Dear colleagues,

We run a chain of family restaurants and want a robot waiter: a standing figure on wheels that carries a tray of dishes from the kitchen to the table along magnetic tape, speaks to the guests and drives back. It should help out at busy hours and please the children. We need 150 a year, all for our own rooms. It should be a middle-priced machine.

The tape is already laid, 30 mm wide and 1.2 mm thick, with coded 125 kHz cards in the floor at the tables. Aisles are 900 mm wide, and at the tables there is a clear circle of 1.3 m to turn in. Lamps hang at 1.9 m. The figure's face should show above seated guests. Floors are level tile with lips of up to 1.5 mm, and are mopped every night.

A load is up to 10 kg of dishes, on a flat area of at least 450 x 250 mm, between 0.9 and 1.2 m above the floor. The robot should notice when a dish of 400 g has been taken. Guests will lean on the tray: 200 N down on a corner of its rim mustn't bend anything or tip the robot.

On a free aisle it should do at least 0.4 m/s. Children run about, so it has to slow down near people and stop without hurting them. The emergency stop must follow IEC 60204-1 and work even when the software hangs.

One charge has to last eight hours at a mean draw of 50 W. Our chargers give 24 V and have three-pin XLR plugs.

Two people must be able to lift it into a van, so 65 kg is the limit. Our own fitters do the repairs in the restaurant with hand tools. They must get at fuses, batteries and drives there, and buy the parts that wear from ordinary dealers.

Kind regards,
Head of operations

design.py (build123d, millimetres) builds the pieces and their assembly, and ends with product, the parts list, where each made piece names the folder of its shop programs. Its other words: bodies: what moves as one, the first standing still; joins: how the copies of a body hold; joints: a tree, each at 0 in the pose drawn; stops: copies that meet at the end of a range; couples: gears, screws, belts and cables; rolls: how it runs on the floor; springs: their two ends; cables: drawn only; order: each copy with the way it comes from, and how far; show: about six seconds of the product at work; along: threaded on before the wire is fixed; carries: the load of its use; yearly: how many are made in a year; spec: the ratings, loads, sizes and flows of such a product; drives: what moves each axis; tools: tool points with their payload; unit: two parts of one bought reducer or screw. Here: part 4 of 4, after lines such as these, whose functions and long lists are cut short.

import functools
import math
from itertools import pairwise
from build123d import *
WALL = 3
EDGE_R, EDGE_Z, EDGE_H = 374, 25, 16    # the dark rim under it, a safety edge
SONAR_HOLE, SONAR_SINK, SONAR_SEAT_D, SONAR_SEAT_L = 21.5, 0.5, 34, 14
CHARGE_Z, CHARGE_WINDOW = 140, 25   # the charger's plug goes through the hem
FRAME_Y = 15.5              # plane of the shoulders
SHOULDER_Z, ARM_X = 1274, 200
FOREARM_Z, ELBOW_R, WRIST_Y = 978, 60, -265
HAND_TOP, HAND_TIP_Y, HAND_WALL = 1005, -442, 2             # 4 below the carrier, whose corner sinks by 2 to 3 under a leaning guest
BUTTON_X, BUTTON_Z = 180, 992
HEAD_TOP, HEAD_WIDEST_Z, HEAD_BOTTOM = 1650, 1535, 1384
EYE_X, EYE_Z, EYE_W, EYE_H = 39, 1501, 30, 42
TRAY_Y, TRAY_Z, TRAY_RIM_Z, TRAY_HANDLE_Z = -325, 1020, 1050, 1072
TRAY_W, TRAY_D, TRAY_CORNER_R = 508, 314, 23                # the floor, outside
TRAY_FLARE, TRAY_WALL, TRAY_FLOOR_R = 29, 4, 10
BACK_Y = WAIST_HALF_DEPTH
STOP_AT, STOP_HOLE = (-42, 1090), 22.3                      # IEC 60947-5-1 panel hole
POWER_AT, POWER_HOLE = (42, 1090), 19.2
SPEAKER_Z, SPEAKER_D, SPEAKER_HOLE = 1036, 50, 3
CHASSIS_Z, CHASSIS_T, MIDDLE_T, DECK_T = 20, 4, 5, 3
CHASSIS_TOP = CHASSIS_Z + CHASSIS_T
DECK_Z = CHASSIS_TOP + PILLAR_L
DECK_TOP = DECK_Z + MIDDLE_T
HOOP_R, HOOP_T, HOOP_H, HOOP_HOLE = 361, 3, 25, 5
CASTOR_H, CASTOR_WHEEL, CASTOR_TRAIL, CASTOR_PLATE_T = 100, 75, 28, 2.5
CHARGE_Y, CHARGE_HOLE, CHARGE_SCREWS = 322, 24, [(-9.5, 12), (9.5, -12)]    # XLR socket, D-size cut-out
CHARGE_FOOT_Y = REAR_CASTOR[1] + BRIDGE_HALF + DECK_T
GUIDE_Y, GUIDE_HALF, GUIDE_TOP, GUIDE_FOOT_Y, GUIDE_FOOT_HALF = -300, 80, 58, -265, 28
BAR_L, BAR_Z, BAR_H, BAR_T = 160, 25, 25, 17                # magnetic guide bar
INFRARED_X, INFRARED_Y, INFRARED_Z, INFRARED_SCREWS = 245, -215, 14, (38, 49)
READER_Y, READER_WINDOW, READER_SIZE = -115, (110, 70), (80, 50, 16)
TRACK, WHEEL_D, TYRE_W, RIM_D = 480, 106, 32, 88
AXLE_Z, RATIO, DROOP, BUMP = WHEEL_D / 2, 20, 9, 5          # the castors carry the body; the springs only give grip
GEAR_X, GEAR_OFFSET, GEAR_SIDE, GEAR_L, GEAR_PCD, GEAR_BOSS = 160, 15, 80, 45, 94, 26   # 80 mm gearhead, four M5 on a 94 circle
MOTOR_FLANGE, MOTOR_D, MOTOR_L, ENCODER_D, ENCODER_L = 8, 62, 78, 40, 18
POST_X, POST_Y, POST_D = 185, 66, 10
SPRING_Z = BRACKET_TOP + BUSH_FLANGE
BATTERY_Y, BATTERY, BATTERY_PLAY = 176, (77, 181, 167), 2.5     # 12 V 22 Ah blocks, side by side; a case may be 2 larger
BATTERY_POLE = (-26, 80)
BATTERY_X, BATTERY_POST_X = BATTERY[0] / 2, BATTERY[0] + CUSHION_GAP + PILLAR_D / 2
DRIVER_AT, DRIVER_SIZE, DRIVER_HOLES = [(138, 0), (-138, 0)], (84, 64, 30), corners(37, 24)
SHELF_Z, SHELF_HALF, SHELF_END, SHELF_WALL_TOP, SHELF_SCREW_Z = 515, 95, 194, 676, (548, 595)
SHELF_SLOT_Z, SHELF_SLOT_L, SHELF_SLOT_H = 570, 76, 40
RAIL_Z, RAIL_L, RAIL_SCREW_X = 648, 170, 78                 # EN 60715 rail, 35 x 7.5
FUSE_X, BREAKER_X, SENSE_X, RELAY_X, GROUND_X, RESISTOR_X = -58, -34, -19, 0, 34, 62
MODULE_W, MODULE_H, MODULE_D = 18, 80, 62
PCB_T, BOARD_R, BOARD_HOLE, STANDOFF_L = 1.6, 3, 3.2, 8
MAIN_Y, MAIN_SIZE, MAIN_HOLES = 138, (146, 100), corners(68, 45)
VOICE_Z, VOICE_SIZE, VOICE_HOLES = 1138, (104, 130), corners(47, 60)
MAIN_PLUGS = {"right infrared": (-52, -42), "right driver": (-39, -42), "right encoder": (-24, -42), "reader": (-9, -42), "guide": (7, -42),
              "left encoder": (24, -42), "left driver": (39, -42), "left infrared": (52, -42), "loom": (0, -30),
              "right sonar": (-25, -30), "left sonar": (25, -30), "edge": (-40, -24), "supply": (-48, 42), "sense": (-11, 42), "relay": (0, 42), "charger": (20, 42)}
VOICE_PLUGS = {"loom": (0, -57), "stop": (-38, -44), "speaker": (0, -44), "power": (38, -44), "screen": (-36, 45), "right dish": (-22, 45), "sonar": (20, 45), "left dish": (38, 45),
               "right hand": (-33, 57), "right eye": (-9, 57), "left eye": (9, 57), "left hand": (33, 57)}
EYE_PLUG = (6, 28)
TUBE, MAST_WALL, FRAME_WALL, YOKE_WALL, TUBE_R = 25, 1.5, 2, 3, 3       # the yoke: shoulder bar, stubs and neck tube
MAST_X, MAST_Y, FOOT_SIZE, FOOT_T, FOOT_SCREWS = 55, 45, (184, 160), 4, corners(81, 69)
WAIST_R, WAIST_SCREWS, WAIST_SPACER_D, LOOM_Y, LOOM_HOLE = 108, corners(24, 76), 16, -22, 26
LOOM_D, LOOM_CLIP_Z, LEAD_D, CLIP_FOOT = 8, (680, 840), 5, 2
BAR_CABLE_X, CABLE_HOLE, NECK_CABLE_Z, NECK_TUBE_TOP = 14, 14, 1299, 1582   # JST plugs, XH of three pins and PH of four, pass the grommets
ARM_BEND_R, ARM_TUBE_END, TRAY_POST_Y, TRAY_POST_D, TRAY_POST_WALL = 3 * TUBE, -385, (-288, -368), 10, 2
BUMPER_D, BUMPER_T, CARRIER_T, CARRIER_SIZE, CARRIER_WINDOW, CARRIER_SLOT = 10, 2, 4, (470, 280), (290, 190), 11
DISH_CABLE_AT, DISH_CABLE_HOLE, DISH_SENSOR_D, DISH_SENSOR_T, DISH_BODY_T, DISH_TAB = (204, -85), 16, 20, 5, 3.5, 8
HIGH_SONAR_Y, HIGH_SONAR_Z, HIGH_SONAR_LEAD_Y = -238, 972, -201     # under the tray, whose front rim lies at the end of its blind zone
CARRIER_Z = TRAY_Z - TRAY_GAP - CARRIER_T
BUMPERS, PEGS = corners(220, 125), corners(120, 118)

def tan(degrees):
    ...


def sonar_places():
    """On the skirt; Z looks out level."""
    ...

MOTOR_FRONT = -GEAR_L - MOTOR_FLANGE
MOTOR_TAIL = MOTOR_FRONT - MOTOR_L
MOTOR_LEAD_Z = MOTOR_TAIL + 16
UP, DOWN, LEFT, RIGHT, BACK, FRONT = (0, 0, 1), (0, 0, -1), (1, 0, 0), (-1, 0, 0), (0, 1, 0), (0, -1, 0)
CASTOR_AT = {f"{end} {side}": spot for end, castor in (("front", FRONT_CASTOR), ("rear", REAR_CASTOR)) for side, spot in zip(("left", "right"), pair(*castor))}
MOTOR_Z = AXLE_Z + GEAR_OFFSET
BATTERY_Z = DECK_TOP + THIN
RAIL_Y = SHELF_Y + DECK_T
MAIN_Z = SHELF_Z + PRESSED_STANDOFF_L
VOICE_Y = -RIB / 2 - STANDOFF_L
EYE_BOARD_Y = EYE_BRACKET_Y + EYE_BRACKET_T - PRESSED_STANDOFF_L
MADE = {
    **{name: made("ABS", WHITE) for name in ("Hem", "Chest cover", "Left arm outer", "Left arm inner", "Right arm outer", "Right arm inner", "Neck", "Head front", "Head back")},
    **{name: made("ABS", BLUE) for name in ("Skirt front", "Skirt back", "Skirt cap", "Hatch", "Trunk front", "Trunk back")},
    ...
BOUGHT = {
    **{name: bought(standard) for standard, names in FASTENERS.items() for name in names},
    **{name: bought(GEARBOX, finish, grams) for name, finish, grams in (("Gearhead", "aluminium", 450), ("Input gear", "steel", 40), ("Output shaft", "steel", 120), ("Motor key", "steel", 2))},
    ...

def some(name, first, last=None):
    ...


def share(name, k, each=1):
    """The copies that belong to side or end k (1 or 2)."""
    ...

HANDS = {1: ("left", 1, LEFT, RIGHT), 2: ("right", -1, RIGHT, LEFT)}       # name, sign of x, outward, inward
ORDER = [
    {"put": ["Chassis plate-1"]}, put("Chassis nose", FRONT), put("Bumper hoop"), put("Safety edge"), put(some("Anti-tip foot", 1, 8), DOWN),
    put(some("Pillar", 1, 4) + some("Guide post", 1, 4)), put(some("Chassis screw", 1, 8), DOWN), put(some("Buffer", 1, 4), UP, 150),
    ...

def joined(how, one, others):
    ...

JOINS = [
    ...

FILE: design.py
    *[join for k in range(1, 5) for join in joined("glue", f"Dish sensor-{k}", ["Tray carrier", f"Tray bumper-{k}"]) + joined("press", f"Tray peg-{k}", [f"Peg insert-{k}"])],
    *joined("glue", "Tray", some("Tray peg", 1, 4)), *joined("rests", "Tray", some("Tray bumper", 1, 4)),
]


def lead(d, colour, *points):
    """A cable through corner points, bent round each at a little over three diameters. A point may name its body, and end with a wider radius."""
    bodies = [p[0] if isinstance(p[0], str) else "frame" for p in points]
    numbers = [tuple(p)[isinstance(p[0], str):] for p in points]
    spots = [Vector(*p[:3]) for p in numbers]
    ways = [(b - a).normalized() for a, b in pairwise(spots)]
    through = [(bodies[0], spots[0], ways[0])]
    for body, spot, given, (before, after) in zip(bodies[1:], spots[1:], numbers[1:], pairwise(ways)):
        radius, half = given[3] if len(given) > 3 else 3.3 * d, before.get_angle(after) / 2
        run = radius * tan(half)
        crest = [(body, spot + (after - before).normalized() * (math.hypot(run, radius) - radius), (before + after).normalized())] if len(given) > 3 else []
        through += [(body, spot - before * run, before), *crest, (body, spot + after * run, after)]
    through.append((bodies[-1], spots[-1], ways[-1]))
    return {"d": d, "finish": f"{colour} rubber", "through": [[body, [round(v, 2) for v in spot], [round(v, 3) for v in way]] for body, spot, way in through]}


def from_main(plug, height):
    x, y = MAIN_PLUGS[plug]
    return [(x, MAIN_Y + y, MAIN_Z + PCB_T), (x, MAIN_Y + y, height)]


def into_mast(plug, y, low):
    """From the main board through the slot, and down inside the mast."""
    x, z = MAIN_PLUGS[plug][0], SHELF_SLOT_Z - 8
    return [*from_main(plug, z), (0.55 * x, RAIL_Y + 8, z), (0.45 * x, y + 16, z), (0.45 * x, y, z - 24), (0.45 * x, y, low)]


def from_voice(plug, y=-36):
    x, z = VOICE_PLUGS[plug]
    return [(x, VOICE_Y - PCB_T, VOICE_Z + z), (x, y, VOICE_Z + z)]


def terminal(x, end, y=24, out=24):
    """On a rail module's top (1) or bottom (-1), and straight out from it."""
    return [(x, RAIL_Y + y, RAIL_Z + end * (MODULE_H / 2 + way)) for way in (0, out)]


def pole(side, end):
    return [(side * (BATTERY_X - BATTERY_POLE[0]), BATTERY_Y + end * BATTERY_POLE[1], BATTERY_Z + BATTERY[2] + rise) for rise in (-2, 26)]


def to_rail(side, x):
    """From a battery's front pole, round the shelf, to a module's lower terminal."""
    (_, y, low), (end, turn) = pole(side, -1)[1], terminal(x, -1, 36, 26)
    return [*pole(side, -1), (side * (SHELF_HALF + 12), y, low + 30), (side * (SHELF_HALF + 12), y, turn[2]), turn, end]


def to_driver(side, k, height):
    x, y = side * DRIVER_AT[0][0] + 15 * (k - 1.5), DRIVER_AT[0][1] + DRIVER_SIZE[1] / 2 - 9
    return [(x, y, height), (x, y, DECK_TOP + 17)]


def down_the_arm(side, shift, wide=0):
    """Through shoulder bar, flanges and arm tube; shift keeps two cables side by side, and wide a third outside them."""
    x, y, z, low = side * (BAR_CABLE_X - wide), FRAME_Y + wide, SHOULDER_Z + shift, FOREARM_Z - 4.5 - wide      # under the carrier's screws
    return [(x, -36, z), (x, y, z), (side * (ARM_X + shift), y, z), (side * (ARM_X + shift), y, low, ARM_BEND_R + wide), (side * (ARM_X + shift), ARM_TUBE_END - 10 - wide, low)]


def to_high_sonar():
    """Down the left arm, up through the carrier, along its top and down behind the sensor."""
    x, y, lane_x, lane_y = DISH_CABLE_AT[0], TRAY_Y + DISH_CABLE_AT[1] - 4, ARM_X - 25, HIGH_SONAR_LEAD_Y + 10
    return [*from_voice("sonar", -30), *down_the_arm(1, 0, 3.2), (x, y, CARRIER_Z - 22), (x, y, DISH_Z), (lane_x, y, DISH_Z), (lane_x, lane_y, DISH_Z), (30, lane_y, DISH_Z),
            (0, HIGH_SONAR_LEAD_Y, DISH_Z), (0, HIGH_SONAR_LEAD_Y, HIGH_SONAR_Z), (0, HIGH_SONAR_Y + 20, HIGH_SONAR_Z)]


def to_back(plug, side, spot, depth):
    return [*from_voice(plug), (side * 66, -36, 1012), (side * 66, 46, 1012), (spot[0], 46, spot[1]), (spot[0], BACK_Y - depth, spot[1])]


def side_cables(k):
    name, s, *_ = HANDS[k]
    unit, motor_x, encoder_x = f"{name} drive", s * (GEAR_X + MOTOR_LEAD_Z), s * (GEAR_X + MOTOR_TAIL - ENCODER_L / 2)
    sonar, eye_x = sonar_places()[k - 1], s * EYE_X + EYE_PLUG[0]
    hole_x, hole_y, pad_x = s * (DISH_CABLE_AT[0] - 2), TRAY_Y + DISH_CABLE_AT[1] + 2, s * BUMPERS[0][0]
    return [
        lead(3.5, "red", *terminal(RELAY_X + 4 * s, 1), (32 * s, 6, RAIL_Z + 64), (32 * s, 6, 250), *to_driver(s, 0, 250)),
        lead(3.5, "black", *terminal(GROUND_X + 6 * s, 1, out=32), (34 * s, -4, RAIL_Z + 72), (34 * s, -4, 240), *to_driver(s, 1, 240)),
        lead(4, "grey", *into_mast(f"{name} driver", 18, 228), *to_driver(s, 2, 228)),
        lead(5, "black", *to_driver(s, 3, 216)[::-1], (12 * s, -20, 216), (12 * s, -20, MOTOR_LOOP_Z), (12 * s, MOTOR_LOOP_Y, MOTOR_LOOP_Z),
             (motor_x + 3 * s, MOTOR_LOOP_Y, MOTOR_LOOP_Z), (unit, motor_x, 0, MOTOR_LOOP_Z), (unit, motor_x, 0, MOTOR_Z + MOTOR_D / 2 + 6)),
        lead(4, "grey", *into_mast(f"{name} encoder", 6, 150), (14 * s, 44, 142), (unit, 26 * s, 40, 112), (unit, encoder_x, 0, 116), (unit, encoder_x, 0, MOTOR_Z + ENCODER_D / 2 + 4)),
        lead(3, "black", *into_mast(f"{name} infrared", -4, 158), (60 * s, -140, LEAD_Z - 6), (INFRARED_X * s, -160, LEAD_Z - 6), (INFRARED_X * s, INFRARED_Y - 10, LEAD_Z - 6),
             (INFRARED_X * s, INFRARED_Y - 10, INFRARED_Z + 40)),
        lead(3, "black", *from_main(f"{name} sonar", SHELF_SLOT_Z), (20 * s, -MAST_Y - 30, SHELF_SLOT_Z), *[tuple((sonar * Pos(0, 0, -SONAR_SINK - depth)).position) for depth in (46, 20)]),
        lead(2.5, "white", *from_voice(f"{name} dish", -42), *down_the_arm(s, 1.8), (hole_x, hole_y, CARRIER_Z - 19), (hole_x, hole_y, DISH_Z),
             (pad_x - 2 * s, TRAY_Y - DISH_TAB_Y + 10, DISH_Z), (pad_x - 2 * s, TRAY_Y - DISH_TAB_Y, DISH_Z)),
        lead(2.5, "white", *[(pad_x + 2 * s, TRAY_Y + y, DISH_Z) for y in (-DISH_TAB_Y, DISH_TAB_Y)]),
        lead(3, "black", *from_voice(f"{name} hand"), *down_the_arm(s, -1.8), (BUTTON_X * s, HAND_TIP_Y + 33, BUTTON_Z), (BUTTON_X * s, HAND_TIP_Y + 24, BUTTON_Z)),
        lead(2.5, "grey", *from_voice(f"{name} eye", -44), (1.5 * s, -44, NECK_CABLE_Z), (1.5 * s, FRAME_Y, NECK_CABLE_Z), (6 * s, FRAME_Y, 1400), (6 * s, FRAME_Y, NECK_TUBE_TOP + 14),
             (28 * s, FRAME_Y, NECK_TUBE_TOP + 14), (28 * s, FRAME_Y, EYE_Z + 45), (eye_x, EYE_BOARD_Y - 4, EYE_Z + 45), (eye_x, EYE_BOARD_Y - 4, EYE_Z + EYE_PLUG[1])),
    ]


DISH_TAB_Y, DISH_Z = BUMPERS[0][1] - DISH_SENSOR_D / 2 - DISH_TAB, CARRIER_Z + CARRIER_T + DISH_BODY_T / 2
LOOM_X, LEAD_Z = MAST_X - TUBE / 2 - CLIP_FOOT - LOOM_D / 2, CASTOR_H - CLIP_FOOT - LEAD_D / 2        # in their clips
MOTOR_LOOP_Y, MOTOR_LOOP_Z = -70, 150       # a motor's lead lies in a level loop under the deck, which takes up the suspension's travel

# Rails
#   24 V battery   two 12 V 22 Ah blocks in series, 15 A fuse, 10 A breaker; 2.5 mm2 red and black wires. The charger (3 A) feeds it through a diode and a 5 A fuse
#                  on the main board, so the socket's pins are dead.
#   24 V drive     from the breaker through the drive relay (30 A) to both motor drivers (10 A each); 1.6 A a motor rated, limited to 4 A,
#                  and in braking to what gives 110 N at the floor from both together.
#                  When the relay drops, its break contact puts the 2.2 ohm resistor across the drivers, and the motors stay braked into it.
#                  The main board reads this rail through 100 kohm in the sense terminal beside the relay, on a lead and plug of its own:
#                  if the rail stays up with the relay off, the contact has welded, and the controller holds both drivers braked and won't start.
#   24 V logic     from the breaker through the main board's 2 A fuse and the power button. It also feeds the relay's coil.
#   12 V, 1.5 A    main board converter: guide sensor, card reader, infrared sensors and, through the loom, voice board, touch screen and eyes.
#   5 V, 1 A       a converter on each board: controllers, encoders, ultrasonic sensors, voice module, button lamps; 3.3 V for the radio is made on the voice board.
# Stop chain, without software: the coil lies in series with
#   the emergency stop's first contact, whose return runs between grounded cores, so that a crushed cable blows the fuse rather than bridge the button;
#   a transistor held on by the watchdog, which wants a pulse from the controller every 45 ms;
#   a transistor held on by the safety edge's window comparator, which lets go at a touch or a broken lead;
#   the emergency stop's second contact, to ground. The controller reads both contacts, and stops pulsing when either opens.
#   Watchdog and safety edge also pull the drivers' quick-stop inputs low. A capacitor holds the relay in for 0.45 to 0.95 s more, so that the drivers
#   brake at their braking limit first (IEC 60204-1 stop category 1): 110 N stop the laden robot from its travelling speed in 0.31 s and 78 mm.
# Speeds: the controller travels at 0.5 m/s at most; the drives' 0.83 m/s are its reserve for steering and for a low battery. It creeps at 0.1 m/s
#   while any sensor sees something within 1 m, and with the rim at that speed when it turns on the spot; from there it stops in 5.5 mm, within the safety edge's 6.
#   It brakes at 0.3 m before the tray's rim, and when the tape is lost or the voice board falls silent.
# Loads and inputs
#   each motor: its driver, by a 2 x 1 mm2 lead; the driver brakes it; the robot is for level floors and has no holding brake.
#   each driver: PWM, direction and quick stop from the main board.
#   encoders, guide sensor, card reader, infrared sensors, the skirt's ultrasonic sensors, safety edge, charger's interlock pin: a plug each on the main board.
#   screen, loudspeaker, eyes, hand buttons, each side's pair of load cells, the tray's ultrasonic sensor, power button, emergency stop: a plug each on the voice board,
#   which the 11-core loom in the mast ties to the main board.
CABLES = [
    lead(3.5, "red", *pole(1, 1), *pole(-1, 1)[::-1]),
    lead(3.5, "red", *to_rail(-1, FUSE_X)),
    lead(3.5, "black", *to_rail(1, GROUND_X + 10)),
    lead(3.5, "red", *terminal(FUSE_X, 1), *terminal(BREAKER_X, 1)[::-1]),
    lead(3.5, "red", *terminal(BREAKER_X, -1, out=16), *terminal(RELAY_X, -1, out=16)[::-1]),
    lead(3, "red", *terminal(BREAKER_X, -1, 38), *[(x - 2, y, z) for x, y, z in from_main("supply", RAIL_Z - 64)[::-1]]),
    lead(3, "black", *terminal(GROUND_X - 8, -1, 38, 36), *[(x + 2, y, z) for x, y, z in from_main("supply", RAIL_Z - 76)[::-1]]),
    lead(3, "red", *terminal(RELAY_X + 7, -1, 16, 12), *terminal(RESISTOR_X, -1, 16, 12)[::-1]),
    lead(3, "black", *terminal(RESISTOR_X, 1, 36, 14), *terminal(GROUND_X, 1, 36, 14)[::-1]),
    lead(3, "grey", *terminal(RELAY_X, -1, 38), *from_main("relay", RAIL_Z - 64)[::-1]),
    lead(3.5, "red", *terminal(RELAY_X + 6, 1, 38, 14), *terminal(SENSE_X, 1, 38, 14)[::-1]),
    lead(2.5, "grey", *terminal(SENSE_X, -1, 38), *from_main("sense", RAIL_Z - 64)[::-1]),
    lead(LEAD_D, "black", *from_main("charger", SHELF_SLOT_Z), (12, RAIL_Y, SHELF_SLOT_Z), (0, 20, SHELF_SLOT_Z), (0, 20, 148), (0, 70, 148), (0, 140, LEAD_Z),
         (0, CHARGE_FOOT_Y + 18, LEAD_Z), (0, CHARGE_FOOT_Y + 18, CHARGE_Z), (0, CHARGE_Y - 24, CHARGE_Z)),
    lead(LEAD_D, "grey", *into_mast("guide", -12, 136), (0, -140, LEAD_Z), (0, GUIDE_Y - 11, LEAD_Z), (0, GUIDE_Y - 11, BAR_Z + BAR_H)),
    lead(3, "black", *into_mast("edge", 12, 154), (-8, 70, 142), (-8, 140, LEAD_Z - 4), (-8, 270, LEAD_Z - 4), *[(0, y, EDGE_Z + EDGE_H / 2) for y in (HOOP_R - 40, HOOP_R)]),
    lead(4, "grey", *into_mast("reader", -6, 124), (-4, READER_Y, 110), (-4, READER_Y, CHASSIS_TOP + DECK_T + READER_SIZE[2])),
    lead(LOOM_D, "black", *from_main("loom", SHELF_SLOT_Z + 10), (0, -12, SHELF_SLOT_Z + 10), (LOOM_X, -MAST_Y, 630), (LOOM_X, -MAST_Y, 870), (0, LOOM_Y, 925),
         (0, LOOM_Y, 990), (0, -52, 1035), *from_voice("loom", -52)[::-1]),
    *side_cables(1), *side_cables(2),
    lead(2.5, "black", *to_high_sonar()),
    lead(4, "yellow", *to_back("stop", -1, STOP_AT, 40)),
    lead(4, "black", *to_back("power", 1, POWER_AT, 24)),
    *[lead(2, colour, *[(x + 1.25 * s, y, z) for x, y, z in from_voice("speaker", -28)], (16 * s, -28, 1075), (16 * s, -28, 1012), (16 * s, 50, 1012), (8 * s, 60, SPEAKER_Z),
           (8 * s, BACK_Y - WALL - 22, SPEAKER_Z)) for colour, s in (("red", 1), ("black", -1))],
    lead(4, "grey", *from_voice("screen"), (-98, -36, 1183), (-98, 52, 1183), (-60, 52, 1183), (-60, BACK_Y - 22, 1183)),
]

BODIES, JOINTS, STOPS, SPRINGS = {"frame": []}, [], [], []
for k, (name, s, *_) in HANDS.items():
    BODIES[f"{name} drive"] = [copy for piece, each in (("Motor bracket", 1), ("Lower bush", 2), ("Upper bush", 2), ("Bearing housing", 1), ("Housing screw", 4), ("Bearing outer ring", 2),
                                                        ("Circlip", 1), ("Gearhead", 1), ("Motor", 1), ("Encoder", 1), ("Gearhead screw", 4), ("Gearhead nut", 4)) for copy in share(piece, k, each)]
    BODIES[f"{name} wheel"] = [f"{piece}-{k}" for piece in ("Axle", "Wheel key", "Wheel hub", "Tyre", "Wheel washer", "Lock washer", "Wheel screw", "Output shaft", "Motor key")] + share("Bearing inner ring", k, 2)
    BODIES[f"{name} rotor"] = [f"Rotor-{k}", f"Input gear-{k}"]
    JOINTS += [{"name": f"{name} suspension", "type": "slide", "on": "frame", "moves": f"{name} drive", "at": [s * POST_X, 0, MOTOR_Z], "axis": UP, "range": [-DROOP, BUMP]},
               {"name": f"{name} wheel", "type": "hinge", "on": f"{name} drive", "moves": f"{name} wheel", "at": [s * TRACK / 2, 0, AXLE_Z], "axis": LEFT},
               {"name": f"{name} rotor", "type": "hinge", "on": f"{name} drive", "moves": f"{name} rotor", "at": [s * (GEAR_X + MOTOR_FRONT), 0, MOTOR_Z], "axis": LEFT}]
    STOPS += [{"joint": f"{name} suspension", "at": -DROOP, "between": [f"Lower bush-{2 * k}", f"Buffer-{2 * k}"]},
              {"joint": f"{name} suspension", "at": BUMP, "between": [f"Upper bush-{2 * k}", f"Bump sleeve-{2 * k}"]}]
    SPRINGS += [{"copy": copy, "from": [f"{name} drive", [s * POST_X, s * y, SPRING_Z]], "to": ["frame", [s * POST_X, s * y, DECK_Z]]} for copy, y in zip(share("Spring", k, 2), (-POST_Y, POST_Y))]
for k, (name, (x, y)) in enumerate(CASTOR_AT.items(), 1):
    BODIES[f"{name} fork"], BODIES[f"{name} castor wheel"] = [f"Castor fork-{k}"], [f"Castor wheel-{k}"]
    JOINTS += [{"name": f"{name} swivel", "type": "hinge", "on": "frame", "moves": f"{name} fork", "at": [x, y, CASTOR_H - 10], "axis": UP},
               {"name": f"{name} castor", "type": "hinge", "on": f"{name} fork", "moves": f"{name} castor wheel", "at": [x, y + CASTOR_TRAIL, CASTOR_WHEEL / 2], "axis": LEFT}]


def swivels(angle):
    return {f"{name} swivel": -math.copysign(angle, y) for name, (_, y) in CASTOR_AT.items()}


product = {
    "name": "Restaurant waiter robot",
    "yearly": 150,
    "pieces": {**{name: {"folder": name.lower().replace(" ", "_"), **piece} for name, piece in MADE.items()}, **BOUGHT},
    "bodies": BODIES,
    "joins": JOINS,
    "joints": JOINTS,
    "stops": STOPS,
    "springs": SPRINGS,
    "couples": [{"follows": f"{name} rotor", "drive": f"{name} wheel", "ratio": RATIO, "between": [f"Input gear-{k}", f"Output shaft-{k}"], "unit": True} for k, (name, *_) in HANDS.items()],
    # The speed is the gearmotor's own; the controller holds the robot to 0.5 m/s, and to 0.1 m/s near an obstacle.
    "drives": [{"joint": f"{name} wheel", "by": [f"Motor-{k}", f"Rotor-{k}"], "rated": 1.47, "peak": 3.5, "speed": 900, "brake": False} for k, (name, *_) in HANDS.items()],
    "rolls": {"along": FRONT, "wheels": [["left wheel", "Tyre-1"], ["right wheel", "Tyre-2"], *[[f"{name} castor", f"Castor wheel-{k}"] for k, name in enumerate(CASTOR_AT, 1)]]},
    "tools": [{"on": "Tray-1", "at": [0, TRAY_Y, TRAY_Z + TRAY_WALL], "payload_kg": 10}],
    "carries": [{"on": ["Tray-1"], "newtons": 100}],
    "cables": CABLES,
    "order": ORDER,
    "show": [{"light": True, "seconds": 0.5}, {"move": {"roll": 300, **swivels(12)}, "seconds": 1},
             {"move": {"roll": 450, "left suspension": 2, "right suspension": 2, **swivels(0)}, "seconds": 0.5},
             {"move": {"roll": 600, "left suspension": 0, "right suspension": 0}, "seconds": 0.5}, {"move": {"roll": 800}, "seconds": 0.9},
             {"light": True, "seconds": 1.5}, {"move": {"roll": 1200}, "seconds": 1.3}],
    "spec": {"size": [2 * EDGE_R, None, HEAD_TOP], "grams": 52000, "volts": 24, "watts": 50, "run_hours": 8,
             "loads": [{"on": "Tray-1", "newtons": 200, "way": DOWN,       # a guest leans on the rim, at a corner
                        "at": [BUMPERS[0][0], TRAY_Y - TRAY_D / 2 - (TRAY_RIM_Z - TRAY_Z) * tan(TRAY_FLARE) + TRAY_WALL, TRAY_RIM_Z]}]},
}
